We sell pet toys online, and I want a remote control toy car for indoor cats, with its own handset. It should trail something the cat can chase. It must also play by itself when nobody is steering, and back away from walls. We expect 200,000 a year. Our returns come from toys that arrive broken, jam with hair or die after the first hard swat, so please design against those.

The car should be no bigger than 85 x 75 x 50 mm, not counting the lure and whatever holds it, and weigh less than 110 g, so it slips under furniture and doesn't hurt a paw. It runs on hard floors at 0.5 m/s or better, turns out of corners, and gets back on its wheels after being knocked over. I want two hours of stop-and-go play per charge, with the wheels driven about 40% of the time. It charges from any USB-C cable, so leave room for the largest standard plug body, 12.35 x 6.5 mm. The handset should fit in 75 x 40 x 20 mm and work from 10 m. A child mustn't get at its battery without a tool, and no loose fixing should come away.

It has to survive a fall of 850 mm. It must also take a hand or a whole cat on the roof (70 N), 50 N on the front of the roof, 70 N of thumb on the end of a wheel, and a 9 N tug on the lure. Owners should be able to take the wheels off for cleaning without tools.

## Design

The hard part is a light car with strong motors and a cat pulling, sitting and swatting at it. The worst loads are 70 N on the roof, 70 N along an axle, a wheel stopped dead by a paw, and a fall. At 95 g, 850 mm is 0.095 × 9.81 × 0.85 = 0.79 J.

A rolling ball would be the toughest shape, but it would wind the lure round itself. A car with a steered front axle loses in corners: with 46.8 mm between axles and 30 degrees of lock it turns at 46.8/tan 30° = 81 mm radius. I drive two rear wheels separately, so the car turns on the spot, and carry the nose on one small roller. The body is a capsule 74 mm long and 41 mm wide with flat sides. Over the wheels the car is 67.6 mm wide, and the roof is 45 mm high.

The roller doesn't swivel. A castor with 4 mm of trail would sweep a circle of 9.8 mm radius, which runs out through the nose and back into the space I want for weight. The fixed roller skids sideways in turns instead, so it is hard acetal.

**Thirty to one between two flat sides**

Flat-can N20 motors give 14,000 rpm and 1 mN m at stall. On 37 mm wheels, 30:1 gives 467 rpm, or 0.9 m/s unloaded. At the motor's continuous 0.23 mN m, speed falls by about 23% to 0.7 m/s.

Bought N20 gearmotors are about 24 mm long. Two in line on the axle need 48 mm, plus walls and 13 mm of wheel each side, which passes the 75 mm limit. So the motors lie crosswise ahead of the axle, facing opposite ways, and each drives a spur train along its own side wall. The stages are 9:27, 9:27 and 9:30 teeth at module 0.4. A worm would need fewer gears, but it locks when the cat pushes the car. Spur gears turn backwards.

Three greased meshes at 90% pass 73%, so each wheel gets at least 21 mN m at stall. That is 21/6 = 3.5 N on the output gear's teeth, and 3.5/(2.8 × 0.4 × 0.3) = 10 MPa across the 2.8 mm mesh. A paw that stops a running wheel adds the rotor's inertia. I estimate some 50 MPa there, still to be tested, and there is no slip clutch. Damp nylon yields at about 45 MPa, so the output gear needs wider teeth or a clutch before release. The first and last meshes run acetal against nylon. The middle one is acetal on acetal, because all four cluster gears are the same piece.

One frame in glass-filled PBT holds both motors and all the gear centres, with a cover on each side. Each half shaft runs in the frame and in its cover, with the output gear between.

**Keeping the nose down**

I estimate the centre of mass 14.5 mm ahead of the axle and 21 mm up. The nose lifts when acceleration passes 9.81 × 14.5/21 = 6.8 m/s². Both motors at stall could push 42/18.5 = 2.3 N, or 24 m/s², so a grippy floor would rear the car up. The controller therefore ramps over 0.4 s, which averages 2.3 m/s². A 12 g zinc wedge on the floor of the nose, some 31 mm ahead of the axle, supplies 3.7 of the 14 mN m that hold the nose down. It also keeps the weight low for righting. The cell lies on the wedge's 14 degree slope, with its rear end dipping under the gearcase.

The tail helps with righting too. It is a springy TPU stem with a ring that props the overturned car until a tyre grips. The lure, a tassel in a nylon clip, hooks on the ring. The hook's gap is 1.8 mm against 3 mm of ring, so it has to be pushed on.

**Hair, paws and parcels**

Each wheel is an ABS hub and cap glued together, with a silicone tyre stretched over both. Six lugs on the tyre sit in notches of the hub's flange and carry the torque. A hexagon drives the hub, and an O-ring snaps into a neck on the shaft, so the wheel pulls off by hand. The hub's skirt overlaps the gearcase collar by 1 mm to keep hair out; it is not a seal.

With 70 N on the roof 15 mm ahead of the axle, the wheels take 70 × 31.8/46.8 = 48 N, 24 N each. The tread's crown is 3.6 mm outside the middle of the outer bearing, so the 3 mm shaft sees 24 × 3.6/2.65 = 33 MPa. All 70 N on one wheel would make it 95 MPa. A fall on one wheel is worse. If the tyre gives 2 mm, the mean force is 0.79/0.002 = 400 N, or about 540 MPa by the same sum. Steel that is only headed yields at about 500 MPa, so the half shafts are hardened and tempered to a yield of about 900 MPa. The peak force of an evenly springy tyre is twice the mean, or 2 × 540 = 1,080 MPa, which is past that yield and bends the shaft. The journals and the gear's seat must grow: 3.5 mm brings the sum to 680 MPa. The tyre is under 3 mm thick, so 2 mm of give is generous, and a bent shaft is still the first thing I'll look for in drop tests.

A thumb on the wheel presses the cap on the shaft's tip, at 70/(π × 0.83²) = 32 MPa. The shaft's inner end then lands on a 1.6 mm web in the frame.

**Power, sensing and sockets**

Two motors at 0.15 A for 40% of the time, plus 23 mA for sensor, lamp and radio, make 0.143 A. A 300 mAh lithium polymer cell gives 2.1 hours.

An infrared emitter and receiver look out through a black polycarbonate visor that passes infrared. Black silicone sleeves stop light leaking from one to the other. The aerial is a quarter-wave wire under the plastic roof.

The left panel has a 12.6 x 7 mm port. One silicone pad covers it with a fold-back flap, and the pad's rear is the power key. Each motor has two wires, the cell three and the sensor four, all on keyed plugs, and none crosses a moving joint.

The handset is 66.5 x 35 mm and 16 mm thick over its keys, with six keys and a CR2032. Its door has a tongue at one end and a captive screw at the other.

**Making and building it**

At this volume every plastic and rubber piece is worth a mould, so most posts and pockets carry draft and the shells have a 2 mm wall nearly everywhere. The ballast is die-cast. The half shafts are cold headed, with only the neck turned, and then hardened.

The gearcase is built first and the side panels slip over its collars. Fork, ballast and cell go into the lower shell, then the gearcase, main board and sensor board. The upper shell closes with four screws from below and traps the panels. The sensor sleeves go in from the front and the visor is glued over them. Wheels and tail come last. An owner cleans by pulling off wheels and tail; a repairer undoes four screws. The sensor sleeves sit in the roof's window behind the glued visor, so the sensor board then lifts out of its guides with the roof.

**Against the brief**

- Car size: met, 74 x 67.6 x 45 mm without the tail, of 85 x 75 x 50 mm.
- Mass: met, about 95 g of 110 g.
- Handset size: met, 66.5 x 35 x 16 mm of 75 x 40 x 20 mm.
- Speed: met on paper, 0.7 m/s at continuous torque against 0.5 m/s.
- Two hours: not shown. 2.1 h leaves only 5% to spare on an estimated motor current. That and the cell's usable charge must be measured, and the cell enlarged if they fall short. Driven without a pause it lasts 0.3/0.323 h, about 56 minutes.
- USB-C plug body: the port has 0.25 mm over its length and 0.5 mm over its height. Board and panel can shift 0.2 mm together, against 0.125 mm at each end, so it must grow to about 13 mm. The flap folds close behind the port, so its clearance with the largest plug in place is to be tested.
- Any USB-C cable: open. C-to-C cables need 5.1 kΩ from each CC pin to ground, which the main board must get.
- Wheels off without tools: met by the layout; the force to pull them off is to be tested.
- Handset battery: met. The door has its captive screw. The two screws that close the case aren't captive, and left bare they would miss the brief, so their wells are filled with glue over the heads and neither screw can come away; the cell is changed through the door. That the door stays shut in a fall is to be tested.
- 10 m reach, playing by itself, backing away from walls, turning out of corners, getting up after a knock, and keeping hair out: to be tested.
- Roof, 70 N: the shafts have margin; the shells are to be tested.
- Front of roof, 50 N: to be tested. The visor is glued to a 1.2 mm floor there.
- Wheel end, 70 N: to be tested; 32 MPa on ABS leaves a modest margin.
- Lure, 9 N: to be tested. I estimate the tail's plug lets go at about 20 N.
- Hard swat: open until the output gear is changed.
- Fall of 850 mm: missed on paper until the shafts are thicker, then to be tested, with the shafts, the gear teeth and the collar holes in the side panels as the weak spots.

I accept one more limit. The fork's cheeks clear the floor by about 1.2 mm and the two belly pegs by 1.4 mm, so this is a car for hard floors and it will drag on rugs.

design.py (build123d, millimetres) builds the pieces and their assembly, and ends with product, the parts list, where each made piece names the folder of its shop programs. Its other words: bodies: what moves as one, the first standing still; joins: how the copies of a body hold; joints: a tree, each at 0 in the pose drawn; after: joints that move first; couples: gears, screws, belts and cables; rolls: how it runs on the floor; cables: drawn only; order: each copy with the way it comes from, and how far; show: about six seconds of the product at work; slack: loose by nature, but captive; along: threaded on before the wire is fixed; beside: lies by the product; limbs: a latch, tab or flap that bends as part of its piece; yearly: how many are made in a year; spec: the ratings, loads, sizes and flows of such a product; turn: leaves its place by turning; drives: what moves each axis. Part 1 of 2:

FILE: design.py
"""Remote-controlled cat toy car with its handset. x is the car's left, -y its nose; the axle lies over the origin."""

import functools
import math

from build123d import *


DRAFT = 0.6  # degrees, on posts, ribs and pockets
PLAY = 0.1  # between mouldings that sit in each other

# Body: a capsule with two flat sides
BODY_R = 22
BODY_Z = 23  # height of the capsule's middle
NOSE_Y, REAR_Y = -33.5, -3.5  # centres of its two ends
SIDE_X = 20.5
SIDE_R = 13  # radius of the flat sides
CROWN_R = (SIDE_X**2 + (BODY_R - SIDE_R) ** 2) / (2 * (BODY_R - SIDE_R))  # arc from side to side
BELLY_Z = 2.5  # flat underside
WALL = 2
LIP_H, LIP_X = 1, 13.5  # lip between the shells
VISOR_X, VISOR_REAR_Y, VISOR_FRONT_Z, VISOR_CORNER = 13.8, -27.6, 24.4, 6.4
VISOR_T, VISOR_FLOOR = 1.1, 1.2
LAMP_X, LAMP_SKIN = 15, 0.8  # thin spot that the status lamps glow through
PIPE_W, PIPE_T, PIPE_FOOT, PIPE_GAP, PIPE_SOCKET_Z = 2, 2.4, 3.4, 0.9, 35.5  # light pipe from the lamps to that spot
PEG_AT, PEG_D, PEG_Z = (13.3, -35.8), 2.8, 1.4
PANEL_T, FLANGE_X, FLANGE_STEP, FLANGE_R = 1.8, 17, 17.9, 13.75
GATE_FLAT_Y = REAR_Y + FLANGE_R - 0.4
RIB_PITCH, RIB_GAP, RIB_DEPTH, RIB_LEAN, RIB_BORDER = 1.7, 0.8, 0.3, 29, 0.9
LABEL_Y, LABEL_L, LABEL_H = -31.5, 21, 5.4
PAD_L, PAD_H, PAD_SUNK, PAD_PROUD = 19, 12.4, 0.8, 0.5
NAIL_NOTCH = 0.9  # ahead of the pad, to lift it
PORT_Y, PORT_L, PORT_H, PORT_R = -35.6, 12.6, 7, 1.1  # room for the largest USB Type-C overmould, 12.35 x 6.5
RIM_L, RIM_WALL, RIM_SQUEEZE, RIM_BEAD = 9.6, 1.1, 0.15, 0.35  # the pad's rim that plugs the port
KEY_FRONT, KEY_TRAVEL = -31.5, 0.6  # behind KEY_FRONT the pad stands clear of its recess: it gives under a finger and folds back
BUTTON_Y, BUTTON_W, BUTTON_H = -26.5, 3, 7  # the pad's stem
ANCHOR_W, ANCHOR_H, ANCHOR_L = 5, 10.5, 1.6  # its head behind the panel

# Thread-forming screws 1.7 x 6 and their bosses
SCREW_D, SCREW_L, SCREW_HEAD, SCREW_HEAD_H = 1.7, 6, 3.2, 1.4
PILOT, HARD_PILOT, CLEAR, COUNTERBORE = 1.35, 1.45, 1.9, 3.6  # the wider pilot is for glass-filled PBT
BOSS_D, PILLAR_D, SEAT = 3.8, 5.6, 1.2
PILOT_DEPTH, DEEP_PILOT = SCREW_L - SEAT + 0.75, 7.5
FRONT_PILLARS, FRONT_PILLAR_Z = [(9.8, -45.2), (-9.8, -45.2)], 27
REAR_PILLARS = [(7.3, 11.8), (-7.3, 11.8)]

# Ballast: a wedge on the floor of the nose, with the cell on its slope
BALLAST_X, BALLAST_FRONT, BALLAST_REAR, BALLAST_TAPER, BALLAST_DRAFT = 10.9, -41.8, -17, (2.4, 5), 2
SLOPE_Y, SLOPE_Z, SLOPE_ANGLE = -37.8, 10.9, 14
EAR_Z, EAR_D = 8.6, 4

# Wheels: z runs outward from the tread's crown
WHEEL_R, WHEEL_X, WHEEL_DOME, WHEEL_BACK = 18.5, 23.3, 10.5, 2
DISC_R, TYRE_LIP_R, TYRE_FIT = 7, 13.5, 0.975  # the tyre is moulded under size and stretched on
FLUTES, FLUTE_DEPTH, FLUTE_SWIRL = 22, 0.5, 26
CORE_R, CORE_DOME, FLANGE_T, SPIGOT_R = 16.1, 6.2, 1.2, 13.6
LUG_W, LUG_DEPTH = 3, 1.6
SHAFT_D, SHAFT_START, SHAFT_END = 3, 0.95, 31.8
HEX_AF, HEX_START, HEX_END = 2.5, 22.7, 28.5
TIP_D, NECK_D, NECK_START, NECK_END = HEX_AF - 0.04, 1.6, 28.8, 30.4
CATCH_BORE, CATCH_CORD = 1.5, 1.5  # O-ring that snaps into the shaft's neck and holds the wheel on; a catch and no seal
COLLAR_D, COLLAR_END = 5.6, 22.3
GEAR_SEAT_D, SHOULDER_D, SHOULDER_L = 3.2, 3.8, 1  # the output gear slips over the journal and is pressed up to the shoulder

# Nose roller
ROLLER_Y, ROLLER_R, ROLLER_W = -46.8, 5.8, 3.2
CHEEK_R, CHEEK_H = 4.6, 3.9
SLOT_W, SLOT_REAR, SLOT_FRONT, FORK_WALL = 3.9, -40.5, -51.9, 1.1
FORK_TOP, FORK_SCREW_X = 14, 3.8
ROLLER_PIN_D, ROLLER_PIN_L = 1.5, 8

# Tail and teaser
ROOT_ANGLE, TAIL_LEAN = 44, 20  # degrees back from upright: the roof at the foot, and the stem
ROOT_Y, ROOT_Z = REAR_Y + BODY_R * math.sin(math.radians(ROOT_ANGLE)), BODY_Z + BODY_R * math.cos(math.radians(ROOT_ANGLE))
FOOT_R, RING_AT, RING_R, RING_WIRE = 5.8, 42.3, 9.1, 3
PLUG_W, PLUG_T, PLUG_L, PLUG_BEAD, BEAD_ROOM = 6, 4, 7, 0.3, 0.25
HOOK_R, HOOK_BAR, HOOK_T, HOOK_GAP, HOOK_MOUTH = 2.7, 2.1, 2.4, 1.8, 3
CUP_D, CUP_TOP, CUP_END, TUFT_D, TUFT_DEPTH = 8.6, 11, 19, 5.2, 6.5
TEASER_SWING, FIBRE_TRAIL = 48, 15
FIBRES, LOCKS, FIBRE_L, DENSE_L, FIBRE_SPREAD = 60, 19, 43, 26, 21

# Gearcase: x runs from the axle toward the motors, z outward along the axle
CASE_TILT = 28
MODULE, SHIFT, BACKLASH = 0.4, 0.3, 0.08
PINION_TEETH, WHEEL_TEETH, OUTPUT_TEETH = 9, 27, 30
RATIO = (WHEEL_TEETH / PINION_TEETH) ** 2 * OUTPUT_TEETH / PINION_TEETH
STAGE, LAST_STAGE = MODULE * (PINION_TEETH + WHEEL_TEETH) / 2, MODULE * (PINION_TEETH + OUTPUT_TEETH) / 2
MOTOR_AT, FIRST_ANGLE = (19, -5.7), 170
MOTOR_D, MOTOR_FLATS, MOTOR_L, MOTOR_BOSS, MOTOR_SHAFT_D, MOTOR_SHAFT_L, MOTOR_TAG_X = 12, 10, 15, 4, 1, 3.8, 4
MOTOR_FLAT, MOTOR_REAR_D, PINION_W = 0.75, 5, 2.3
FRAME_Z, FRAME_WEB, MOTOR_Z, CASE_WALL = 8.2, 1.4, 6.9, 1.25
GEAR_W, GEAR_STEP, FIRST_Z = 1.4, 2, 8.5  # 0.6 between the faces of wheels that overlap, of which end float takes 0.3
CLUSTER_L, OUTPUT_W, OUTPUT_HUB_D, OUTPUT_L = 5, 2.8, 5.2, 4.5
GATE_AT, GATE_WELL, GATE_SUNK = (3.2, 0), 1.8, 0.4  # the gate's stub lies in a dimple in each gear
PIN_D, PIN_L, PIN_Z, PIN_SEAT, PIN_HOLE = 1, 12, 5, 0.99, 1.09  # pressed in the frame, a slip fit in the cover
LEAD_IN, BORE_LEAD_IN, CRUSH_D, CRUSH = 0.3, 0.15, 1.2, 0.04
COVER_IN = FIRST_Z + GEAR_STEP + CLUSTER_L + 0.15
COVER_OUT = COVER_IN + CASE_WALL
CASE_SCREWS, CASE_DOWEL, DOWEL_D, DOWEL_L = [(24.3, 0), (-3, -9.4)], (-3, 9.4), 2, 4.5
KEY_AT, KEY_D = (12, 0), 3  # the panels' pegs, which stop the gearcase from turning

# Electrics
BOARD_T, BOARD_Z, BOARD_X, TONGUE_X = 1, 20.2, 16.3, 5.6
BOARD_SCREWS, BOARD_REST = [(-13.6, -31), (0, -43.2)], (13.8, -27)
BOARD_OUTLINE = [(-BOARD_X, -27.8), (11.8, -27.8), (11.8, -23.3), (BOARD_X, -23.3), (BOARD_X, -41.8), (TONGUE_X, -41.8), (TONGUE_X, -50.5), (-TONGUE_X, -50.5), (-TONGUE_X, -41.8), (-BOARD_X, -41.8)]
USB_AT, SWITCH_AT, AERIAL_AT, STATUS_AT = (13.4, PORT_Y), (14.5, BUTTON_Y), (-7.9, -39.9), (10.6, -29.3)
LEFT_SOCKET, RIGHT_SOCKET, CELL_SOCKET, SENSOR_SOCKET = (-8.2, -31.2), (5.8, -31.2), (4, -38.4), (-1.2, -31.2)
SOCKET_H, PLUG_TOP = 4.25, 6.3  # JST SH
ACTUATOR_X, ACTUATOR_Z = 2.1, 0.7  # the tip of the power switch's actuator
SENSOR_W, SENSOR_H, EYE_X, EYE_Z, SENSOR_PLUG_Z = 13.6, 10.2, 2.7, 2.6, 7.4
GUIDE_H, GUIDE_GRIP, EYE_WINDOW = 6, 0.9, (11, 6.4)
CELL_T, CELL_W, CELL_L, TAPE_L, TAPE_W, TAPE_T = 6, 20, 31.5, 21.5, 20, 0.8  # the tape covers the ballast under the whole pouch

# Handset: x to the right, y up, z out of its face
REMOTE_L, REMOTE_H, REMOTE_EDGE = 66.5, 35, 4.5
REMOTE_HALF, REMOTE_WALL = 7.5, 2.1
REMOTE_AT, REMOTE_TURN, REMOTE_LEAN = (102.5, -0.1), -52, 12
ROCKER_L, ROCKER_W, DRIVE_KEY, STEER_KEY = 17.6, 7.3, (-15, 0.5), (14.8, -2.5)
MODE_KEY, MODE_D = (-2.2, DRIVE_KEY[1]), 7.2
SPEED_KEY, SPEED_L, SPEED_W, KEY_PROUD = (STEER_KEY[0], 5.5), 6.2, 3.5, 1
ARROW_W, ARROW_L, ARROW_DEPTH = 3.4, 1.7, 0.2
SWITCH_SPOTS = [(DRIVE_KEY[0], DRIVE_KEY[1] + ROCKER_L / 4), (DRIVE_KEY[0], DRIVE_KEY[1] - ROCKER_L / 4),
                (STEER_KEY[0] - ROCKER_L / 4, STEER_KEY[1]), (STEER_KEY[0] + ROCKER_L / 4, STEER_KEY[1]), MODE_KEY, SPEED_KEY]
REMOTE_BOARD_Z, REMOTE_BOARD_L, REMOTE_BOARD_H, KEY_SWITCH_H = 0.7, 50.6, 26, 2.5
REMOTE_SCREWS, REMOTE_POSTS, POST_D, POST_PIN = [(-27.6, 0), (27.6, 0)], [(-4, 8.3), (-7, -8.3)], 3.2, 2
COIN_D, COIN_H, COIN_X, HOLDER_FLOOR = 20, 3.2, 10.5, 0.9  # CR2032
DOOR_D, DOOR_SCREW_X, DOOR_T, SCALLOP_D = 24.6, -9.5, 1.1, 11
WAIST_D, WAIST_L, WAIST_HOLE = 1.15, 1.8, 1.4  # the door's captive screw


def toward(point, distance, angle):
    return point[0] + distance * math.cos(math.radians(angle)), point[1] + distance * math.sin(math.radians(angle))


def bearing(a, b):
    return math.degrees(math.atan2(b[1] - a[1], b[0] - a[0]))


def crossing(a, ra, b, rb):
    """The point ra from a and rb from b that lies to the left of the line from a to b."""
    d = math.dist(a, b)
    return toward(a, ra, bearing(a, b) + math.degrees(math.acos((ra * ra + d * d - rb * rb) / (2 * ra * d))))


FIRST_AT = toward(MOTOR_AT, STAGE, FIRST_ANGLE)
SECOND_AT = crossing((0, 0), LAST_STAGE, FIRST_AT, STAGE)
TAIL_AT = (MOTOR_AT[0], -MOTOR_AT[1])  # where the other motor's end cap looks out
ON_FLOOR = (Align.CENTER, Align.CENTER, Align.MIN)


def post(d, z0, z1, spots=((0, 0),), angle=DRAFT):
    """Round posts or holes along z: d across at z0, and wider toward z1 by the draft."""
    wide = d + 2 * abs(z1 - z0) * math.tan(math.radians(angle))
    low, high = (d, wide) if z1 > z0 else (wide, d)
    with BuildPart() as posts:
        with Locations(*[(x, y, min(z0, z1)) for x, y in spots]):
            if angle:
                Cone(low / 2, high / 2, abs(z1 - z0), align=ON_FLOOR)
            else:
                Cylinder(d / 2, abs(z1 - z0), align=ON_FLOOR)
    return posts.part


def lead_in(d, z, way, spots=((0, 0),), size=LEAD_IN):
    """Chamfers for the mouths of holes at z that open upward (1) or downward (-1)."""
    return post(d, z - way * size, z, spots, 45)


def pilots(mouth, floor, spots):
    """Drafted holes for the thread-forming screws, of the pilot's size halfway along the thread."""
    return post(PILOT - (2 * abs(floor - mouth) - SCREW_L + SEAT) * math.tan(math.radians(DRAFT)), floor, mouth, spots)


def drafted(sketch, z0, z1, angle=DRAFT):
    """The sketch at z0, drawn toward z1 and narrowing by the draft."""
    start = Plane((0, 0, z0), z_dir=(0, 0, z1 - z0))
    with BuildPart() as solid:
        extrude(Pos(0, 0, z0) * sketch, abs(z1 - z0), start.z_dir)
        if angle:
            draft([f for f in solid.faces() if abs(f.normal_at().Z) < 0.5], start, angle)
    return solid.part


def rounded(width, length, radius, at=(0, 0)):
    with BuildSketch() as outline:
        with Locations(at):
            RectangleRounded(width, length, radius)
    return outline.sketch


def stadium(length, width, at=(0, 0), rotation=0):
    with BuildSketch() as outline:
        with Locations(at):
            SlotOverall(length, width, rotation=rotation)
    return outline.sketch


def polygon(*points):
    with BuildSketch() as outline:
        with BuildLine():
            Polyline(*points, close=True)
        make_face()
    return outline.sketch


def belt(*circles):
    """The outline of a belt round circles (x, y, r), listed anticlockwise."""
    ways = [bearing(a, b) - math.degrees(math.acos((a[2] - b[2]) / math.dist(a[:2], b[:2]))) for a, b in zip(circles, circles[1:] + circles[:1])]
    with BuildSketch() as outline:
        with BuildLine():
            for k, c in enumerate(circles):
                on, off, following = ways[k - 1], ways[k], circles[(k + 1) % len(circles)]
                ThreePointArc(toward(c, c[2], on), toward(c, c[2], on + (off - on) % 360 / 2), toward(c, c[2], off))
                Line(toward(c, c[2], off), toward(following, following[2], off))
        make_face()
    return outline.sketch


# ---------------------------------------------------------------- body


def crown(x, inset=0):
    """Radius of the body's ends at x, inset under the skin."""
    return math.sqrt((CROWN_R - inset) ** 2 - x * x) - CROWN_R + BODY_R


def round_body(profile, nose_only=False):
    """A profile (x across, y out from the middle) taken once round the body's side view."""
    with BuildPart() as swept:
        nose = Plane((0, NOSE_Y, BODY_Z), (1, 0, 0), (0, -1, 0))
        revolve(nose * profile, Axis(nose.origin, (1, 0, 0)), 180)
        if not nose_only:
            rear = Plane((0, REAR_Y, BODY_Z), (1, 0, 0), (0, -1, 0))
            revolve(rear * profile, Axis(rear.origin, (-1, 0, 0)), 180)
            extrude(nose * profile, REAR_Y - NOSE_Y, (0, 1, 0))
            extrude(nose.rotated((180, 0, 0)) * profile, REAR_Y - NOSE_Y, (0, 1, 0))
    return swept.part


@functools.cache
def capsule(inset=0):
    half = SIDE_X - inset / 2
    with BuildSketch() as profile:
        with BuildLine():
            ThreePointArc((half, crown(half, inset)), (0, crown(0, inset)), (-half, crown(half, inset)))
            Polyline((-half, crown(half, inset)), (-half, 0), (half, 0), (half, crown(half, inset)))
        make_face()
    with BuildPart() as body:
        add(round_body(profile.sketch))
        split(bisect_by=Plane.XY.offset(BELLY_Z + inset))
    return body.part


def side_opening(reach=SIDE_X + 1):
    """The two windows for the side panels, with the grooves for their flanges."""
    step = FLANGE_STEP + 0.25 + PLAY
    half = [(reach, 0), (reach, SIDE_R), (step, SIDE_R), (step - 0.25, FLANGE_R + PLAY), (FLANGE_X - 1.5, FLANGE_R + PLAY)]
    return round_body(polygon(*half, *[(-x, r) for x, r in reversed(half)]))


@functools.cache
def hollow_body():
    with BuildPart() as shell:
        add(capsule())
        add(capsule(WALL), mode=Mode.SUBTRACT)
        add(side_opening(), mode=Mode.SUBTRACT)
        x = FLANGE_X - PLAY
        for s in (1, -1):  # ribs that take a push on the panels
            add(round_body(polygon((s * (x + 0.06), 14.8), (s * (x - 0.06), 12.6), (s * (x - 1), 12.6), (s * (x - 1.3), 15.5)), nose_only=True))
    return shell.part


@functools.cache
def visor_cone(inset):
    """The visor's outline, inset, as a funnel that opens up and forward from inside the nose."""
    apex = Vector(0, VISOR_REAR_Y - 2, BODY_Z - 1)
    start = NOSE_Y - VISOR_REAR_Y + inset
    end = BODY_R * math.acos((VISOR_FRONT_Z - BODY_Z) / BODY_R) - inset
    unrolled = rounded(2 * (VISOR_X - 0.87 * inset), end - start, VISOR_CORNER - inset, (0, (start + end) / 2)).wire()
    rays = []
    for k in range(48):
        x, s, _ = unrolled.position_at(k / 48)
        turn = max(s, 0) / BODY_R
        rays.append(Vector(x, NOSE_Y - min(s, 0) - crown(x) * math.sin(turn), BODY_Z + crown(x) * math.cos(turn)) - apex)
    way = Vector(0, -0.66, 0.75).normalized()
    rims = [Wire([Edge.make_spline([apex + r * (far / r.dot(way)) for r in rays], periodic=True)]) for far in (7, 28)]
    with BuildPart() as cone:
        loft([Face(rim) for rim in rims], ruled=True)
    return cone.part


@functools.cache
def roof_openings():
    """The visor's recess and the tail's socket."""
    with BuildPart() as openings:
        add(visor_cone(0))
        add(capsule(VISOR_T), mode=Mode.SUBTRACT)
        add(drafted(stadium(PLUG_W + 0.25, PLUG_T + 0.25, (0, ROOT_Y)), ROOT_Z + 5, ROOT_Z - PLUG_L - 0.5))
    return openings.part


SENSOR_Y, EYE_SILL = FRONT_PILLARS[0][1], FRONT_PILLAR_Z - 0.2
LAMP_AT = (LAMP_X, STATUS_AT[1])
PEGS = [PEG_AT, (-PEG_AT[0], PEG_AT[1])]


def eye_window():
    """The sensor looks through the floor of the visor's recess."""
    with BuildPart() as window:
        with Locations((0, SENSOR_Y - 3, EYE_SILL)):
            Box(EYE_WINDOW[0], 10, EYE_WINDOW[1], align=(Align.CENTER, Align.MAX, Align.MIN))
    return window.part


def shell_lip(play):
    with BuildPart() as lip:
        add(capsule(WALL / 2 + PLAY - play))
        with Locations((0, 0, BODY_Z - LIP_H - play)):
            Box(2 * (LIP_X + play), 200, LIP_H + play + 1, align=ON_FLOOR, mode=Mode.INTERSECT)
    return lip.part


def half_space(z, up=True):
    with BuildPart() as half:
        with Locations((0, 0, z + (100 if up else -100))):
            Box(400, 400, 200)
    return half.part


def make_upper_shell():
    with BuildPart() as inside:  # bosses, the sockets of tail and light pipe, and a rib that keeps the sensor board down
        add(post(BOSS_D, BODY_Z, 45, REAR_PILLARS))
        add(drafted(stadium(PLUG_W + 2.8, PLUG_T + 2.8, (0, ROOT_Y)), 45, ROOT_Z - PLUG_L))
        add(drafted(rounded(PIPE_W + 1.9, PIPE_T + 2.2, 0.8, LAMP_AT), 45, PIPE_SOCKET_Z))
        add(post(BOSS_D, FRONT_PILLAR_Z, 45, FRONT_PILLARS))
        add(drafted(rounded(SENSOR_W - 3, 1.4, 0.3, (0, SENSOR_Y)), 45, FRONT_PILLAR_Z + SENSOR_H + 2 * PLAY))
        add(capsule(VISOR_T + 0.3), mode=Mode.INTERSECT)
    with BuildPart() as floor:
        add(capsule(WALL - 0.3))
        add(capsule(VISOR_T + VISOR_FLOOR), mode=Mode.SUBTRACT)
        add(visor_cone(-0.6), mode=Mode.INTERSECT)
    with BuildPart() as lamp:
        add(drafted(rounded(PIPE_W + PLAY, PIPE_T + PLAY, 0.1, LAMP_AT), PIPE_SOCKET_Z, 45, 0.5))
        add(drafted(rounded(PIPE_W + 0.6, PIPE_T + 0.6, 0.5, LAMP_AT), PIPE_SOCKET_Z, PIPE_SOCKET_Z + LEAD_IN, 45))
        add(capsule(LAMP_SKIN), mode=Mode.INTERSECT)
    with BuildPart() as kept:
        add(half_space(BODY_Z))
        add(shell_lip(0))
    with BuildPart() as shell:
        add(hollow_body())
        add(kept.part, mode=Mode.INTERSECT)
        add(floor.part)
        add(inside.part)
        add(roof_openings(), mode=Mode.SUBTRACT)
        add(eye_window(), mode=Mode.SUBTRACT)
        add(lamp.part, mode=Mode.SUBTRACT)
        add(pilots(BODY_Z, BODY_Z + DEEP_PILOT, REAR_PILLARS), mode=Mode.SUBTRACT)
        add(pilots(FRONT_PILLAR_Z, FRONT_PILLAR_Z + DEEP_PILOT, FRONT_PILLARS), mode=Mode.SUBTRACT)
    return shell.part


def make_light_pipe():
    """Its foot stands over the three lamps, and its top lies against the thin spot of the roof."""
    x, foot, knee, neck = STATUS_AT[0], BOARD_Z + BOARD_T + PIPE_GAP, BODY_Z + 1, PIPE_SOCKET_Z - 0.5
    with BuildPart() as pipe:
        with BuildSketch(Plane.XZ.offset(-LAMP_AT[1])):
            with BuildLine():
                for s in (1, -1):
                    low, high = x + s * PIPE_FOOT / 2, LAMP_X + s * PIPE_W / 2
                    Line((low, foot), (low, knee))
                    Spline((low, knee), (high, neck), tangents=((0, 1), (0, 1)))
                    Line((high, neck), (high, 45))
                Line((x - PIPE_FOOT / 2, foot), (x + PIPE_FOOT / 2, foot))
                Line((LAMP_X - PIPE_W / 2, 45), (LAMP_X + PIPE_W / 2, 45))
            make_face()
        extrude(amount=PIPE_T / 2, both=True)
        add(capsule(LAMP_SKIN), mode=Mode.INTERSECT)
    return pipe.part


def fork_block(grow, top):
    """The fork's wall round the roller and its two screw bosses, solid, from the floor up."""
    with BuildPart() as block:
        add(drafted(rounded(SLOT_W + 2 * (FORK_WALL + grow), SLOT_REAR - SLOT_FRONT + 2 * (FORK_WALL + grow), 1.9 + grow, (0, (SLOT_REAR + SLOT_FRONT) / 2)), 0, top))
        add(drafted(stadium(2 * (FORK_SCREW_X + grow) + BOSS_D, BOSS_D + 2 * grow, (0, ROLLER_Y)), 0, top))
    return block.part


FORK_SCREWS = [(FORK_SCREW_X, ROLLER_Y), (-FORK_SCREW_X, ROLLER_Y)]
PILLARS = [(REAR_PILLARS, BODY_Z), (FRONT_PILLARS, FRONT_PILLAR_Z)]


@functools.cache
def floor_openings():
    """The fork's pocket and the wells of the four shell screws."""
    with BuildPart() as openings:
        add(fork_block(PLAY, FORK_TOP))
        add(post(CLEAR, FORK_TOP, FORK_TOP + SEAT, FORK_SCREWS, 0))
        for spots, top in PILLARS:
            add(post(COUNTERBORE, top - SEAT, 0, spots))
            add(post(CLEAR, top - SEAT, top, spots, 0))
    return openings.part


def make_lower_shell():
    pocket_top, guide_top = FORK_TOP + SEAT, FRONT_PILLAR_Z + GUIDE_H
    with BuildPart() as inside:
        for spots, top in PILLARS:
            add(post(PILLAR_D, top, 0, spots))
        for x, y in REAR_PILLARS:  # webs that tie the rear pillars to the wall
            add(drafted(rounded(3, 6, 0.5, (x, y + 4)), 0, BODY_Z - 2))
        add(fork_block(PLAY + SEAT, pocket_top))
        add(post(BOSS_D, BOARD_Z, 0, BOARD_SCREWS[:1]))
        add(post(BOSS_D, BOARD_Z, FORK_TOP + 0.5, BOARD_SCREWS[1:]))
        add(post(2.2, BOARD_Z, 0, [BOARD_REST]))
        add(post(BOSS_D, EAR_Z, 0, PEGS))
        for s in (1, -1):  # the cell's rear end lies between two ribs, and the sensor board stands in two guides
            add(drafted(rounded(1.3, 4, 0.4, (s * (CELL_W / 2 + 1.15), BALLAST_REAR + 2)), 3, 9))
            add(drafted(rounded(GUIDE_GRIP + 1.7, BOARD_T + 3.3, 0.6, (s * (SENSOR_W - GUIDE_GRIP + 1) / 2, SENSOR_Y)), 0, guide_top))
        add(drafted(rounded(SENSOR_W + 0.3, BOARD_T + 0.3, 0.1, (0, SENSOR_Y)), guide_top, FRONT_PILLAR_Z, 0.5), mode=Mode.SUBTRACT)
        add(drafted(rounded(SENSOR_W + 0.8, BOARD_T + 1, 0.45, (0, SENSOR_Y)), guide_top, guide_top - 0.6, 35), mode=Mode.SUBTRACT)
        with BuildPart(mode=Mode.INTERSECT):
            add(capsule(WALL / 2 + 0.2))
    with BuildPart() as shell:
        add(hollow_body())
        add(half_space(BODY_Z), mode=Mode.SUBTRACT)
        add(shell_lip(PLAY), mode=Mode.SUBTRACT)
        add(inside.part)
        for spot in PEGS:  # pegs that catch the body when it heels
            with BuildPart(mode=Mode.PRIVATE) as peg:
                add(post(PEG_D, PEG_Z, 6, [spot], 8))
                fillet(peg.faces().sort_by(Axis.Z)[0].edges(), 1.1)
            add(peg.part)
        add(floor_openings(), mode=Mode.SUBTRACT)
        add(pilots(BOARD_Z, BOARD_Z - DEEP_PILOT, BOARD_SCREWS[:1]), mode=Mode.SUBTRACT)
        add(pilots(BOARD_Z, BOARD_Z - PILOT_DEPTH, BOARD_SCREWS[1:]), mode=Mode.SUBTRACT)
        add(pilots(EAR_Z, EAR_Z - PILOT_DEPTH, PEGS), mode=Mode.SUBTRACT)
    return shell.part


SLOPE = Location((0, SLOPE_Y, SLOPE_Z), (-SLOPE_ANGLE, 0, 0))


def ballast_ears():
    return stadium(2 * PEG_AT[0] + EAR_D, EAR_D, (0, PEG_AT[1]))


def make_ballast():
    """Screwed down by two ears, either side of the fork's pocket. Low and forward, it keeps the nose down and rolls the car back onto its wheels."""
    notch = SLOT_W / 2 + FORK_WALL + SEAT + 0.4
    half = [(notch, SLOPE_Y), (notch, BALLAST_FRONT), (BALLAST_X, BALLAST_FRONT), (BALLAST_X, BALLAST_REAR - BALLAST_TAPER[1]), (BALLAST_X - BALLAST_TAPER[0], BALLAST_REAR)]
    with BuildSketch() as outline:
        add(polygon(*half, *[(-x, y) for x, y in reversed(half)]))
        fillet(outline.vertices(), 1)
    with BuildPart() as ballast:
        add(drafted(outline.sketch, SLOPE_Z, BELLY_Z, BALLAST_DRAFT))
        split(bisect_by=Plane(SLOPE), keep=Keep.BOTTOM)
        add(capsule(WALL + 0.15), mode=Mode.INTERSECT)
        add(drafted(ballast_ears(), EAR_Z + SEAT, EAR_Z, BALLAST_DRAFT))
        add(post(CLEAR, EAR_Z + SEAT, EAR_Z, PEGS, BALLAST_DRAFT), mode=Mode.SUBTRACT)
    return ballast.part


def make_visor_window():
    """One even wall with nothing behind it, so that the polished face stays free of sink marks."""
    with BuildPart() as visor:
        add(capsule())
        add(capsule(VISOR_T), mode=Mode.SUBTRACT)
        add(visor_cone(PLAY), mode=Mode.INTERSECT)
    return visor.part


def case_place(side):
    """The gearcase's axes for the left (1) or right (-1) drive."""
    return Plane((0, 0, WHEEL_R), (0, -math.cos(math.radians(CASE_TILT)), math.sin(math.radians(CASE_TILT))), (side, 0, 0)).location


def side_panel(side, plain):
    """A ribbed panel, in the car's axes; plain is the field that has no ribs."""
    face, edge, middle = Plane.YZ.offset(side * SIDE_X), SIDE_R - PLAY, ((NOSE_Y + REAR_Y) / 2, BODY_Z)
    profile = [(SIDE_X, 0), (SIDE_X, edge), (FLANGE_STEP + 0.25, edge), (FLANGE_STEP, FLANGE_R), (FLANGE_X, FLANGE_R), (FLANGE_X, edge - 1.3), (SIDE_X - PANEL_T, edge - 1.4), (SIDE_X - PANEL_T, 0)]
    with BuildSketch() as grooves:
        with Locations(Location(middle, RIB_LEAN)):
            with GridLocations(RIB_PITCH, 1, 31, 1):
                Rectangle(RIB_GAP, 70)
        add(stadium(REAR_Y - NOSE_Y + 2 * (edge - RIB_BORDER), 2 * (edge - RIB_BORDER), middle), mode=Mode.INTERSECT)
        add(plain, mode=Mode.SUBTRACT)
        with Locations((0, WHEEL_R)):
            Circle(COLLAR_D, mode=Mode.SUBTRACT)
    with BuildPart() as panel:
        add(round_body(polygon(*[(side * x, r) for x, r in profile])))
        split(bisect_by=Plane.XZ.offset(-GATE_FLAT_Y), keep=Keep.TOP)  # a flat on the flange for the gate
        extrude([face * f for f in grooves.faces() if f.area > 0.8], RIB_DEPTH, (-side, 0, 0), mode=Mode.SUBTRACT)
        add(case_place(side) * post(COLLAR_D + 2 * PLAY, SIDE_X - PANEL_T, SIDE_X, angle=0), mode=Mode.SUBTRACT)
        add(case_place(side) * post(KEY_D, COVER_OUT + 0.2, SIDE_X - PANEL_T, [KEY_AT], 0))
    return panel.part


def make_right_panel():
    return side_panel(-1, rounded(LABEL_L, LABEL_H, 1.5, (LABEL_Y, BODY_Z)))


def port_outline(grow=0, length=PORT_L):
    """The port, or so much of it from its front end."""
    return rounded(length + 2 * grow, PORT_H + 2 * grow, max(PORT_R + grow, 0.5), (PORT_Y - (PORT_L - length) / 2, BOARD_Z + BOARD_T + 1.6))


def make_left_panel():
    with BuildPart() as panel:
        add(side_panel(1, stadium(PAD_L + 2 + NAIL_NOTCH, PAD_H + 2, (NOSE_Y - NAIL_NOTCH / 2, BODY_Z))))
        with BuildSketch(Plane.YZ.offset(SIDE_X)):
            add(stadium(PAD_L + 2 * PLAY, PAD_H + 2 * PLAY, (NOSE_Y, BODY_Z)))
            add(stadium(PAD_L, PAD_H - 2, (NOSE_Y - NAIL_NOTCH, BODY_Z)))
        extrude(amount=-PAD_SUNK, mode=Mode.SUBTRACT)
        with BuildSketch(Plane.YZ.offset(SIDE_X)):
            add(port_outline())
            add(stadium(BUTTON_H + 2 * PLAY, BUTTON_W + 2 * PLAY, (BUTTON_Y, BODY_Z), 90))
        extrude(amount=-PANEL_T, mode=Mode.SUBTRACT)
    return panel.part


PAD_FLOOR, PANEL_IN = SIDE_X - PAD_SUNK, SIDE_X - PANEL_T


def make_button_pad():
    """Its front is a flap that plugs the port. Its rear is the power key, and stays buttoned through the panel."""
    bead, head = PANEL_IN - 0.05, PANEL_IN - ANCHOR_L
    with BuildPart() as pad:
        extrude(Plane.YZ.offset(PAD_FLOOR) * stadium(PAD_L, PAD_H, (NOSE_Y, BODY_Z)), PAD_SUNK + PAD_PROUD, (1, 0, 0))
        fillet(pad.faces().sort_by(Axis.X)[-1].edges(), PAD_PROUD)
        with Locations((PAD_FLOOR, KEY_FRONT, BODY_Z)):
            Box(KEY_TRAVEL, PAD_L, PAD_H + 1, align=(Align.MIN, Align.MIN, Align.CENTER), mode=Mode.SUBTRACT)
        with Locations(Plane.YZ.location):
            # the rim, whose bead catches behind the panel
            add(drafted(port_outline(RIM_SQUEEZE, RIM_L), PAD_FLOOR, bead, 0))
            add(drafted(port_outline(RIM_SQUEEZE + RIM_BEAD, RIM_L), bead, bead - 0.9, 35))
            add(drafted(port_outline(RIM_SQUEEZE - RIM_WALL, RIM_L), PAD_FLOOR, bead - 1, 0), mode=Mode.SUBTRACT)
            # the stem, guided in the panel, its head, and a nib in line with the switch's actuator
            add(drafted(stadium(BUTTON_H, BUTTON_W, (BUTTON_Y, BODY_Z), 90), PAD_FLOOR + KEY_TRAVEL, PANEL_IN, 0))
            add(drafted(stadium(ANCHOR_H, ANCHOR_W, (BUTTON_Y, BODY_Z), 90), PANEL_IN, head, 33))
            add(drafted(rounded(2.4, 1.5, 0.5, (BUTTON_Y, BOARD_Z + BOARD_T + ACTUATOR_Z)), head, SWITCH_AT[0] + ACTUATOR_X + PLAY, 10))
    return pad.part


# ---------------------------------------------------------------- nose roller


def roller_slot():
    return drafted(rounded(SLOT_W + 0.1, SLOT_REAR - SLOT_FRONT + 0.1, 0.5, (0, (SLOT_REAR + SLOT_FRONT) / 2)), 0, FORK_TOP)


def roller_pin_hole(reach=8):
    return Location((0, ROLLER_Y, ROLLER_R), (0, 90, 0)) * post(ROLLER_PIN_D - 0.03, -ROLLER_PIN_L / 2, reach, angle=0)


def make_fork():
    start = SLOT_W / 2 - 0.2
    with BuildPart() as cheeks:
        with BuildSketch(Plane.XZ.offset(-ROLLER_Y)):
            with BuildLine():
                TangentArc((start + CHEEK_H, ROLLER_R), (start, ROLLER_R - CHEEK_R), tangent=(0, -1))
                Polyline((start, ROLLER_R - CHEEK_R), (start, ROLLER_R), (start + CHEEK_H, ROLLER_R))
            make_face()
        revolve(axis=Axis((0, ROLLER_Y, ROLLER_R), (1, 0, 0)))
        mirror(about=Plane.YZ)
        add(capsule(), mode=Mode.SUBTRACT)
    with BuildPart() as fork:
        add(fork_block(0, FORK_TOP))
        add(capsule(), mode=Mode.INTERSECT)
        add(cheeks.part)
        add(roller_slot(), mode=Mode.SUBTRACT)
        add(roller_pin_hole(), mode=Mode.SUBTRACT)
        add(post(PILOT, FORK_TOP, FORK_TOP - PILOT_DEPTH, FORK_SCREWS, 0), mode=Mode.SUBTRACT)
    return fork.part


def make_roller():
    with BuildPart() as roller:
        Cylinder(ROLLER_R, ROLLER_W)
        fillet(roller.edges().filter_by(GeomType.CIRCLE), ROLLER_W / 2 - 0.2)
        Cylinder(ROLLER_PIN_D / 2 + 0.1, ROLLER_W, mode=Mode.SUBTRACT)
    return roller.part


# ---------------------------------------------------------------- wheels


@functools.cache
def tyre_skin():
    """The tyre's outside: a dome whose flutes swirl out from the centre disc and fade into the tread."""
    def ring(r, z, depth=0, swirl=0):
        steps = 4 * FLUTES
        points = [(*toward((0, 0), r - depth * (1 - math.cos(k * math.pi / 2)) / 2, 360 * k / steps + swirl), z) for k in range(steps)]
        return Face(Wire([Edge.make_spline(points, periodic=True, parameters=list(range(steps + 1)))]))

    rings = [ring(WHEEL_R - WHEEL_BACK * (1 - math.cos(t)), -WHEEL_BACK * math.sin(t) / math.sin(1.3)) for t in (1.3, 0.87, 0.43)]
    for degrees in range(0, 76, 5):
        t, fluted = math.radians(degrees), min(max((degrees - 10) / 55, 0), 1)
        slope = math.atan2(WHEEL_R * math.sin(t), WHEEL_DOME * math.cos(t))
        depth = FLUTE_DEPTH * math.sin(math.pi * fluted) ** 1.3 / math.cos(slope) if fluted < 1 else 0
        rings.append(ring(WHEEL_R * math.cos(t), WHEEL_DOME * math.sin(t), depth, FLUTE_SWIRL * fluted))
    with BuildPart() as skin:
        loft(rings)
    return skin.part


def lugs(play):
    """Six lugs of the tyre lie in notches of the hub's flange and carry the torque."""
    with BuildPart() as keys:
        with PolarLocations(CORE_R, 6, 30):
            Box(2 * (LUG_DEPTH + play), LUG_W + 2 * play, FLANGE_T)
    return keys.part


def tyre_room():
    """What the tyre wraps: the hub's flange and the cap."""
    r, z = CORE_R * TYRE_FIT, FLANGE_T / 2
    with BuildPart() as room:
        with BuildSketch(Plane.XZ):
            add(core_dome(CORE_R - r))
            add(polygon((0, z), (0, -WHEEL_BACK - 1), (TYRE_LIP_R, -WHEEL_BACK - 1), (TYRE_LIP_R, -z), (r, -z), (r, z)))
            Rectangle(DISC_R * TYRE_FIT, WHEEL_DOME + 1, align=Align.MIN)
        revolve(axis=Axis.Z)
        add(lugs(0), mode=Mode.SUBTRACT)
    return room.part


def make_tyre():
    with BuildPart() as tyre:
        add(tyre_skin())
        add(tyre_room(), mode=Mode.SUBTRACT)
    return tyre.part


CATCH_Z, SOCKET_AF = (NECK_START + NECK_END) / 2 - WHEEL_X, HEX_AF + 0.08
CATCH_ROOM_R, CATCH_FLOOR, CATCH_ROOF = TIP_D / 2 + CATCH_CORD, CATCH_Z - CATCH_CORD / 2 - PLAY, CATCH_Z + CATCH_CORD / 2 + PLAY


def cap_hollow():
    """The shaft's tip stops in the middle, inside a collar that shuts the O-ring in."""
    z, end, collar = FLANGE_T / 2, SHAFT_END - WHEEL_X, CATCH_ROOM_R - 0.2
    with BuildPart() as hollow:
        with BuildSketch(Plane.XZ):
            with BuildLine():
                Polyline((DISC_R - 1.6, CORE_DOME - 1.3), (DISC_R - 1.8, end - 0.2), (collar + 0.05, end), (collar, CATCH_ROOF), (TIP_D / 2 + 0.25, CATCH_ROOF), (TIP_D / 2 + 0.2, end),
                         (0, end), (0, z), (SPIGOT_R + 0.08, z), (SPIGOT_R + 0.03, z + 1.6))
                RadiusArc((SPIGOT_R + 0.03, z + 1.6), (DISC_R - 1.6, CORE_DOME - 1.3), -16)
            make_face()
        revolve(axis=Axis.Z)
    return hollow.part


def core_dome(squeeze=0):
    """The section of the cap's outside, under the tyre and through its centre."""
    with BuildSketch() as section:
        with Locations((0, FLANGE_T / 2)):
            Ellipse(CORE_R - squeeze, CORE_DOME)
            Rectangle(WHEEL_R, WHEEL_R, align=Align.MIN, mode=Mode.INTERSECT)
    return section.sketch


def make_hub_cap():
    edge = WHEEL_DOME * math.sqrt(1 - (DISC_R / WHEEL_R) ** 2)
    with BuildPart() as cap:
        with BuildSketch(Plane.XZ):
            with BuildLine():  # the centre disc carries on the tyre's dome
                TangentArc((0, WHEEL_DOME), (DISC_R, edge), tangent=(1, 0))
                Polyline((DISC_R, edge), (DISC_R + 0.11, FLANGE_T), (0, FLANGE_T), (0, WHEEL_DOME))
            make_face()
            add(core_dome())
        revolve(axis=Axis.Z)
        add(cap_hollow(), mode=Mode.SUBTRACT)
    return cap.part


def hexagon(across):
    with BuildSketch() as outline:
        RegularPolygon(across / 2, 6, major_radius=False)
    return outline.sketch


HUB_FLOOR = HEX_START - WHEEL_X + PLAY


def hub_socket():
    """The hexagon that drives the wheel, with a lead-in at its mouth."""
    with BuildPart() as socket:
        add(drafted(hexagon(SOCKET_AF + 0.1), HUB_FLOOR, CATCH_FLOOR, 0.5))
        add(drafted(hexagon(SOCKET_AF + 0.7), HUB_FLOOR, HUB_FLOOR + 0.4, 45))
    return socket.part


def make_hub():
    z, skirt, lip, boss = FLANGE_T / 2, COLLAR_D / 2 + 0.5, TYRE_LIP_R - 0.03, CATCH_ROOM_R + 1
    with BuildPart() as hub:
        with BuildSketch(Plane.XZ):  # the skirt overlaps the gearcase's collar and keeps hair out; the O-ring lies in the boss's cup
            add(polygon((0, HUB_FLOOR), (skirt, HUB_FLOOR), (skirt, -WHEEL_BACK), (lip, -WHEEL_BACK), (lip, -z), (CORE_R, -z), (CORE_R, z), (SPIGOT_R - 0.02, z), (SPIGOT_R - 0.08, z + 1.2),
                        (SPIGOT_R - 0.3, z + 1.5), (SPIGOT_R - 1.4, z + 1.5), (SPIGOT_R - 1.5, -0.3), (skirt + 1.6, -0.3), (skirt + 1.5, 0.9), (boss + 0.1, 0.9), (boss, CATCH_ROOF),
                        (CATCH_ROOM_R + 0.03, CATCH_ROOF), (CATCH_ROOM_R, CATCH_FLOOR), (0, CATCH_FLOOR)))
        revolve(axis=Axis.Z)
        add(lugs(0.03), mode=Mode.SUBTRACT)
        with PolarLocations(8.4, 6):  # ribs
            add(drafted(rounded(8, 1, 0.2), -0.5, 0.8))
        add(hub_socket(), mode=Mode.SUBTRACT)
    return hub.part


def make_wheel_ring():
    with BuildPart() as ring:
        Torus((CATCH_BORE + CATCH_CORD) / 2, CATCH_CORD / 2)
    return ring.part


def shank_profile():
    """(radius, z) from the half shaft's inner end to its hexagon: journal, shoulder, the gear's seat with its lead-in, and journal."""
    r, seat, shoulder, end = SHAFT_D / 2, GEAR_SEAT_D / 2, SHOULDER_D / 2, OUTPUT_Z + OUTPUT_L - 0.1
    return [(0, SHAFT_START), (r - 0.3, SHAFT_START), (r, SHAFT_START + 0.3), (r, OUTPUT_Z - SHOULDER_L), (shoulder, OUTPUT_Z - SHOULDER_L), (shoulder, OUTPUT_Z),
            (seat, OUTPUT_Z), (seat, end - 0.4), (r, end), (r, HEX_START)]


def make_half_shaft():
    tip, neck = TIP_D / 2, NECK_D / 2
    with BuildPart() as shaft:
        with BuildSketch(Plane.XZ):
            add(polygon(*shank_profile(), (tip, HEX_START), (tip, NECK_START), (neck, NECK_START), (neck, NECK_END),
                        (tip, NECK_END), (tip, SHAFT_END - 0.5), (tip - 0.4, SHAFT_END), (0, SHAFT_END)))
        revolve(axis=Axis.Z)
        add(drafted(hexagon(HEX_AF), HEX_START, HEX_END, 0))
    return shaft.part


# ---------------------------------------------------------------- gearcase


def gear_outline(teeth):
    """Involute teeth, 20 degrees, with fully rounded roots and a tooth on +x. Pinions are shifted out and wheels in."""
    shift, addendum = (SHIFT, 0.85) if teeth == PINION_TEETH else (-SHIFT, 0.9)
    pitch, pressure = MODULE * teeth / 2, math.radians(20)
    base, tip, root = pitch * math.cos(pressure), pitch + MODULE * (addendum + shift), pitch - MODULE * (1.2 - shift)
    involute = lambda a: math.tan(a) - a
    thick = MODULE * (math.pi / 2 + 2 * shift * math.tan(pressure)) - BACKLASH / 2
    half = lambda r: math.degrees(thick / (2 * pitch) + involute(pressure) - involute(math.acos(min(base / r, 1))))
    with BuildSketch() as outline:
        with BuildLine():
            for k in range(teeth):
                on = lambda r, way, tooth=k: toward((0, 0), r, 360 * tooth / teeth + way * half(r))
                for way in (-1, 1):
                    ThreePointArc(on(base, way), on((base + tip) / 2, way), on(tip, way))
                ThreePointArc(on(tip, -1), on(tip, 0), on(tip, 1))
                ThreePointArc(on(base, 1), on(root, 0, k + 0.5), on(base, -1, k + 1))
        make_face()
    return outline.sketch


def shaft_flat(grow):
    """The section of the motor shaft's D-cut end."""
    with BuildSketch() as section:
        Circle((MOTOR_SHAFT_D + grow) / 2)
        with Locations((MOTOR_FLAT - MOTOR_SHAFT_D / 2, 0)):
            Rectangle(MOTOR_SHAFT_D, MOTOR_SHAFT_D, align=(Align.MIN, Align.CENTER), mode=Mode.SUBTRACT)
    return section.sketch


def make_pinion():
    with BuildPart() as pinion:
        extrude(gear_outline(PINION_TEETH), PINION_W)
        extrude(shaft_flat(-0.01), PINION_W, mode=Mode.SUBTRACT)
    return pinion.part


def make_cluster_gear():
    with BuildPart() as cluster:
        extrude(gear_outline(WHEEL_TEETH), GEAR_W)
        extrude(gear_outline(PINION_TEETH), CLUSTER_L)
        add(post(GATE_WELL, GATE_SUNK, 0, [GATE_AT]), mode=Mode.SUBTRACT)
        Hole(PIN_D / 2 + 0.04)
    return cluster.part


def make_output_gear():
    with BuildPart() as gear:
        extrude(gear_outline(OUTPUT_TEETH), OUTPUT_W)
        add(post(OUTPUT_HUB_D, OUTPUT_L, OUTPUT_W))
        add(post(GATE_WELL, GATE_SUNK, 0, [GATE_AT]), mode=Mode.SUBTRACT)
        Hole(GEAR_SEAT_D / 2 - 0.04)
        add(lead_in(GEAR_SEAT_D - 0.08, 0, -1, size=BORE_LEAD_IN), mode=Mode.SUBTRACT)
    return gear.part


def motor_outline(grow, at=(0, 0)):
    with BuildSketch() as outline:
        with Locations(at):
            Circle(MOTOR_D / 2 + grow)
            Rectangle(2 * MOTOR_D, MOTOR_FLATS + 2 * grow, mode=Mode.INTERSECT)
    return outline.sketch


def case_outline():
    x, y = FIRST_AT
    with BuildSketch() as outline:
        add(belt((0, 0, 8.1), (x, y, 7.6), (21.4, -7.2, 4.95), (21.4, 7.2, 4.95), (x, -y, 7.6)))
        for ear in (CASE_SCREWS[1], CASE_DOWEL):
            SlotCenterPoint((ear[0] / 2, ear[1] / 2), ear, 4.2)
    return outline.sketch

def motor_pocket():
    """Open toward the other side's cover. The motor's boss centres it in the end wall, and four crush ribs grip its flats."""
    with BuildPart() as pocket:
        add(drafted(motor_outline(0.2, MOTOR_AT), -FRAME_Z, MOTOR_Z))
        ribs = [(MOTOR_AT[0] + i * 2, MOTOR_AT[1] + j * ((MOTOR_FLATS + CRUSH_D) / 2 - CRUSH)) for i in (-1, 1) for j in (-1, 1)]
        add(post(CRUSH_D, 2.5, MOTOR_Z, ribs, 0), mode=Mode.SUBTRACT)
        with Locations(*[(x, y, 0.5) for x, y in ribs]):
            Cone(CRUSH_D / 4, CRUSH_D / 2, 2, align=ON_FLOOR, mode=Mode.SUBTRACT)
    return pocket.part


def make_gear_frame():
    floor, turned = FRAME_WEB / 2, Rot(180, 0, 0)
    with BuildPart() as half:
        add(drafted(case_outline(), 0, FRAME_Z))
        add(drafted(belt((0, 0, 6.7), (9, -7.6, 2.6), (9, 7.6, 2.6)), FRAME_Z, floor), mode=Mode.SUBTRACT)
        add(post(COLLAR_D, FRAME_Z, floor))
        add(post(2.9, FIRST_Z - 0.1, floor, [FIRST_AT]))
        add(post(2.7, FIRST_Z + GEAR_STEP - 0.1, floor, [SECOND_AT]))
        add(post(SHAFT_D + 0.1, SHAFT_START - 0.15, FRAME_Z, angle=0), mode=Mode.SUBTRACT)
        add(lead_in(SHAFT_D + 0.1, FRAME_Z, 1), mode=Mode.SUBTRACT)
        for spot, top in ((FIRST_AT, FIRST_Z - 0.1), (SECOND_AT, FIRST_Z + GEAR_STEP - 0.1)):
            add(post(PIN_SEAT, PIN_Z, top, [spot], 0), mode=Mode.SUBTRACT)
            add(lead_in(PIN_SEAT, top, 1, [spot], 0.2), mode=Mode.SUBTRACT)
        add(post(HARD_PILOT, 1.2, FRAME_Z, CASE_SCREWS, 0), mode=Mode.SUBTRACT)
        add(post(DOWEL_D + 0.13, 1.2, FRAME_Z, [CASE_DOWEL], 0), mode=Mode.SUBTRACT)
        add(lead_in(DOWEL_D + 0.13, FRAME_Z, 1, [CASE_DOWEL]), mode=Mode.SUBTRACT)
        add(post(MOTOR_BOSS + 0.06, MOTOR_Z, FRAME_Z, [MOTOR_AT], 0), mode=Mode.SUBTRACT)
    with BuildPart() as frame:
        add([half.part, turned * half.part])
        add([motor_pocket(), turned * motor_pocket()], mode=Mode.SUBTRACT)
    return frame.part


def train_outline(grow):
    with BuildSketch() as outline:
        for at, radius in (((0, 0), 6.7), (SECOND_AT, 6.1), (FIRST_AT, 6.1), (MOTOR_AT, 3)):
            with Locations(at):
                Circle(radius + grow)
    return outline.sketch


OUTPUT_Z, PINION_Z = FIRST_Z + 2 * GEAR_STEP, FIRST_Z - 0.2
THRUST_Z = OUTPUT_Z + OUTPUT_L + 0.15


def make_gear_cover():
    """The half shaft and the dowel enter first, and bring the pins' holes over the pins."""
    first_post = FIRST_Z + CLUSTER_L + 0.15
    with BuildPart() as cover:
        add(drafted(case_outline(), FRAME_Z, FRAME_Z + SEAT))
        add(drafted(train_outline(CASE_WALL), FRAME_Z + SEAT, COVER_OUT, 1))
        add(post(OUTPUT_HUB_D + 3, PANEL_IN, COVER_OUT))
        add(post(COLLAR_D, COLLAR_END, PANEL_IN))
        add(post(KEY_D + 2.2, PANEL_IN, COVER_OUT, [KEY_AT]))
        add(post(4.4, PIN_Z + PIN_L + 1.4, COVER_OUT, [FIRST_AT, SECOND_AT]))  # shuts the pins in
        add(drafted(train_outline(0), FRAME_Z, COVER_IN, 1), mode=Mode.SUBTRACT)
        add(post(2.7, first_post, COVER_IN, [FIRST_AT]))
        add(post(2.2, MOTOR_Z + MOTOR_SHAFT_L + 0.35, COVER_IN, [MOTOR_AT]))  # keeps the pinion on its shaft
        add(post(DOWEL_D, FRAME_Z - DOWEL_L, FRAME_Z, [CASE_DOWEL], 0))
        chamfer(cover.faces().sort_by(Axis.Z)[0].edges(), 0.3)
        add(post(OUTPUT_HUB_D + 0.5, THRUST_Z, COVER_IN), mode=Mode.SUBTRACT)
        add(post(SHAFT_D + 0.1, THRUST_Z, COLLAR_END, angle=0), mode=Mode.SUBTRACT)
        add(lead_in(SHAFT_D + 0.1, THRUST_Z, -1), mode=Mode.SUBTRACT)
        add(post(KEY_D + 0.08, COVER_OUT, PANEL_IN, [KEY_AT], 0), mode=Mode.SUBTRACT)
        add(post(PIN_HOLE, FIRST_Z, PIN_Z + PIN_L + 0.3, [FIRST_AT, SECOND_AT], 0), mode=Mode.SUBTRACT)
        add([lead_in(PIN_HOLE, first_post, -1, [FIRST_AT]), lead_in(PIN_HOLE, COVER_IN, -1, [SECOND_AT])], mode=Mode.SUBTRACT)
        with BuildSketch(Plane.XY.offset(FRAME_Z)):
            with Locations(*CASE_SCREWS):
                Circle(CLEAR / 2)
            with Locations(TAIL_AT):  # centres the other motor's rear bearing and clears its tags
                Circle(MOTOR_REAR_D / 2 + PLAY)
                SlotOverall(2 * MOTOR_TAG_X + 1.8, 2.4)
        extrude(amount=SEAT, mode=Mode.SUBTRACT)
    return cover.part


def make_motor():
    with BuildPart() as motor:
        extrude(motor_outline(0), -(MOTOR_L - 1.2))
        fillet(motor.faces().sort_by(Axis.Z)[-1].edges(), 0.4)
        add(drafted(motor_outline(-0.15), 1.2 - MOTOR_L, -MOTOR_L, 0))
        add(post(MOTOR_BOSS, 0, 0.9, angle=0))
        add(post(MOTOR_REAR_D, -MOTOR_L, -MOTOR_L - 1.2, angle=0))
        with Locations((MOTOR_TAG_X, 0, -MOTOR_L - 1.1), (-MOTOR_TAG_X, 0, -MOTOR_L - 1.1)):
            Box(0.3, 1.3, 2.2)
        add(post(MOTOR_SHAFT_D + 0.04, 1 - MOTOR_L, 1, angle=0), mode=Mode.SUBTRACT)
    return motor.part


def make_motor_shaft():
    with BuildPart() as shaft:
        add(post(MOTOR_SHAFT_D, 1.1 - MOTOR_L, PINION_Z - MOTOR_Z, angle=0))
        extrude(shaft_flat(0), MOTOR_SHAFT_L)
        chamfer(shaft.faces().sort_by(Axis.Z)[-1].edges(), 0.1)
    return shaft.part


def dowel(d, length):
    with BuildPart() as pin:
        Cylinder(d / 2, length, align=ON_FLOOR)
        chamfer(pin.edges().filter_by(GeomType.CIRCLE), d / 10)
    return pin.part


def make_gear_pin():
    return dowel(PIN_D, PIN_L)


def make_roller_pin():
    """Its outer end, at the top, is knurled and bites into the fork's left cheek."""
    return dowel(ROLLER_PIN_D, ROLLER_PIN_L)


def make_screw():
    with BuildPart() as screw:
        with BuildSketch(Plane.XZ):
            add(polygon((0, -SCREW_L), (0.15, -SCREW_L), (SCREW_D / 2, 0.8 * SCREW_D - SCREW_L), (SCREW_D / 2, 0), (SCREW_HEAD / 2, 0), (SCREW_HEAD / 2, 0.8), (1.1, SCREW_HEAD_H), (0, SCREW_HEAD_H)))
        revolve(axis=Axis.Z)
        with Locations((0, 0, SCREW_HEAD_H)):
            Box(1.7, 0.4, 1.4, mode=Mode.SUBTRACT)
            Box(0.4, 1.7, 1.4, mode=Mode.SUBTRACT)
    return screw.part


def make_captive_screw():
    """Its shank is waisted under the head: once its thread has cut through the cell door's web, it stays in the door."""
    with BuildPart() as screw:
        add(make_screw())
        add(post(SCREW_HEAD, 0, -WAIST_L, angle=0), mode=Mode.SUBTRACT)
        add(post(WAIST_D, 0, -WAIST_L, angle=0))
    return screw.part


# ---------------------------------------------------------------- tail and teaser

STEM = Plane((0, ROOT_Y, ROOT_Z), (1, 0, 0), (0, math.sin(math.radians(TAIL_LEAN)), math.cos(math.radians(TAIL_LEAN))))
RING_TOP = STEM.origin + STEM.z_dir * (RING_AT + RING_R)
NECK_AT = RING_AT - RING_R
# along the stem, half width, half depth, lean of the section
TAIL_ROWS = [(-1.4, 7.8, 7.8, ROOT_ANGLE), (-0.1, 5.9, 5.9, ROOT_ANGLE), (0.7, 4.2, 4.1, 41), (1.6, 3, 3, 35), (2.8, 2.3, 2.3, 28), (4.2, 2.05, 2.05, 22), (6, 1.95, 1.95, TAIL_LEAN),
             *[(s, 2.02 - s / 80, 2.02 - s / 80, TAIL_LEAN) for s in (8.5, 12, 16, 20, 24, 27)],
             (NECK_AT - 4, 1.68, 1.62, TAIL_LEAN), (NECK_AT - 2.6, 1.95, 1.55, TAIL_LEAN), (NECK_AT - 1.6, 2.6, 1.45, TAIL_LEAN), (NECK_AT - 0.8, 3.6, 1.3, TAIL_LEAN), (NECK_AT + 0.2, 4.4, 1.1, TAIL_LEAN)]


def make_tail():
    sections = []
    for along, width, depth, lean in TAIL_ROWS:
        with BuildSketch(Plane(STEM.origin + STEM.z_dir * along, (1, 0, 0), (0, math.sin(math.radians(lean)), math.cos(math.radians(lean))))) as section:
            Ellipse(width + 0.01, depth)
        sections.append(section.sketch)
    with BuildPart() as tail:
        loft(sections)
        add(capsule(), mode=Mode.SUBTRACT)  # the foot hugs the roof
        with BuildSketch(Location((0, ROOT_Y, ROOT_Z), (-ROOT_ANGLE, 0, 0))):  # its rim is 0.6 thick
            Circle(2 * FOOT_R)
            Circle(FOOT_R, mode=Mode.SUBTRACT)
        extrude(amount=3, both=True, mode=Mode.SUBTRACT)
        with Locations(STEM.location * Location((0, 0, RING_AT), (90, 0, 90))):
            Torus(RING_R, RING_WIRE / 2)
        with BuildPart() as plug:  # snug at its two ends, where a bead snaps under the socket; its flats have room to bulge
            thick, bead = PLUG_T - 2 * PLAY, ROOT_Z - PLUG_L - BEAD_ROOM
            add(drafted(stadium(PLUG_W + 2 * PLUG_BEAD, thick, (0, ROOT_Y)), bead, bead - 1.6, 25))
            add(drafted(stadium(PLUG_W, thick, (0, ROOT_Y)), bead, ROOT_Z + 3, 0))
            add(capsule(-0.3), mode=Mode.INTERSECT)
    return tail.part


def make_teaser_clip():
    """The origin is the middle of the ring's wire; the cup hangs toward -z."""
    eye, outer = RING_WIRE / 2 + 0.1 - HOOK_R, HOOK_R + HOOK_BAR
    with BuildPart() as cup:
        with Locations((0, 0, -CUP_END)):
            Cylinder(CUP_D / 2, CUP_END - CUP_TOP + 4, align=ON_FLOOR)
        fillet(cup.faces().sort_by(Axis.Z)[0].edges(), 0.5)
        with BuildSketch(Plane.XZ):  # shoulders that run up to the hook
            add(polygon((HOOK_T / 2 - 0.2, 4 - CUP_TOP), (CUP_D / 2 + 0.4, -CUP_TOP - 0.4), (CUP_D, 5 - CUP_TOP)))
            mirror(about=Plane.YZ)
        extrude(amount=CUP_D, both=True, mode=Mode.SUBTRACT)
    with BuildPart() as hook:
        with BuildSketch(Plane.YZ):
            add(belt((0, eye, outer), (0, -CUP_TOP, CUP_D / 2 - 0.6)))
            add(stadium(2 * HOOK_R + 3.4, 2 * HOOK_R, (0, eye - 1.7), 90), mode=Mode.SUBTRACT)
        extrude(amount=HOOK_T / 2, both=True)
        fillet(hook.edges().filter_by(Axis.X, reverse=True), 0.6)
    with BuildPart() as clip:
        add(cup.part)
        with BuildSketch(Plane.YZ):
            add(stadium(2 * HOOK_R + 3.4, 2 * HOOK_R + 0.6, (0, eye - 2), 90))
        extrude(amount=CUP_D, both=True, mode=Mode.SUBTRACT)
        add(hook.part)
        with BuildSketch(Plane.YZ):  # the ring is pushed in at the mouth and springs the hook open; from inside it meets square lips
            lip = [(0, HOOK_GAP / 2), (-HOOK_R - 0.9, HOOK_GAP / 2), (-outer - 0.2, HOOK_MOUTH / 2)]
            add(polygon(*[(y, eye - 1.7 + z) for y, z in lip], *[(y, eye - 1.7 - z) for y, z in reversed(lip)]))
        extrude(amount=CUP_D, both=True, mode=Mode.SUBTRACT)
        add(tuft_socket(), mode=Mode.SUBTRACT)
    return clip.part


def tuft_socket():
    with BuildPart() as socket:
        add(post(TUFT_D + 0.06, TUFT_DEPTH - CUP_END, -CUP_END))
        with Locations((0, 0, TUFT_DEPTH - CUP_END)):
            Cone(TUFT_D / 2 - 0.4, 0.6, 2.2, align=ON_FLOOR)
    return socket.part
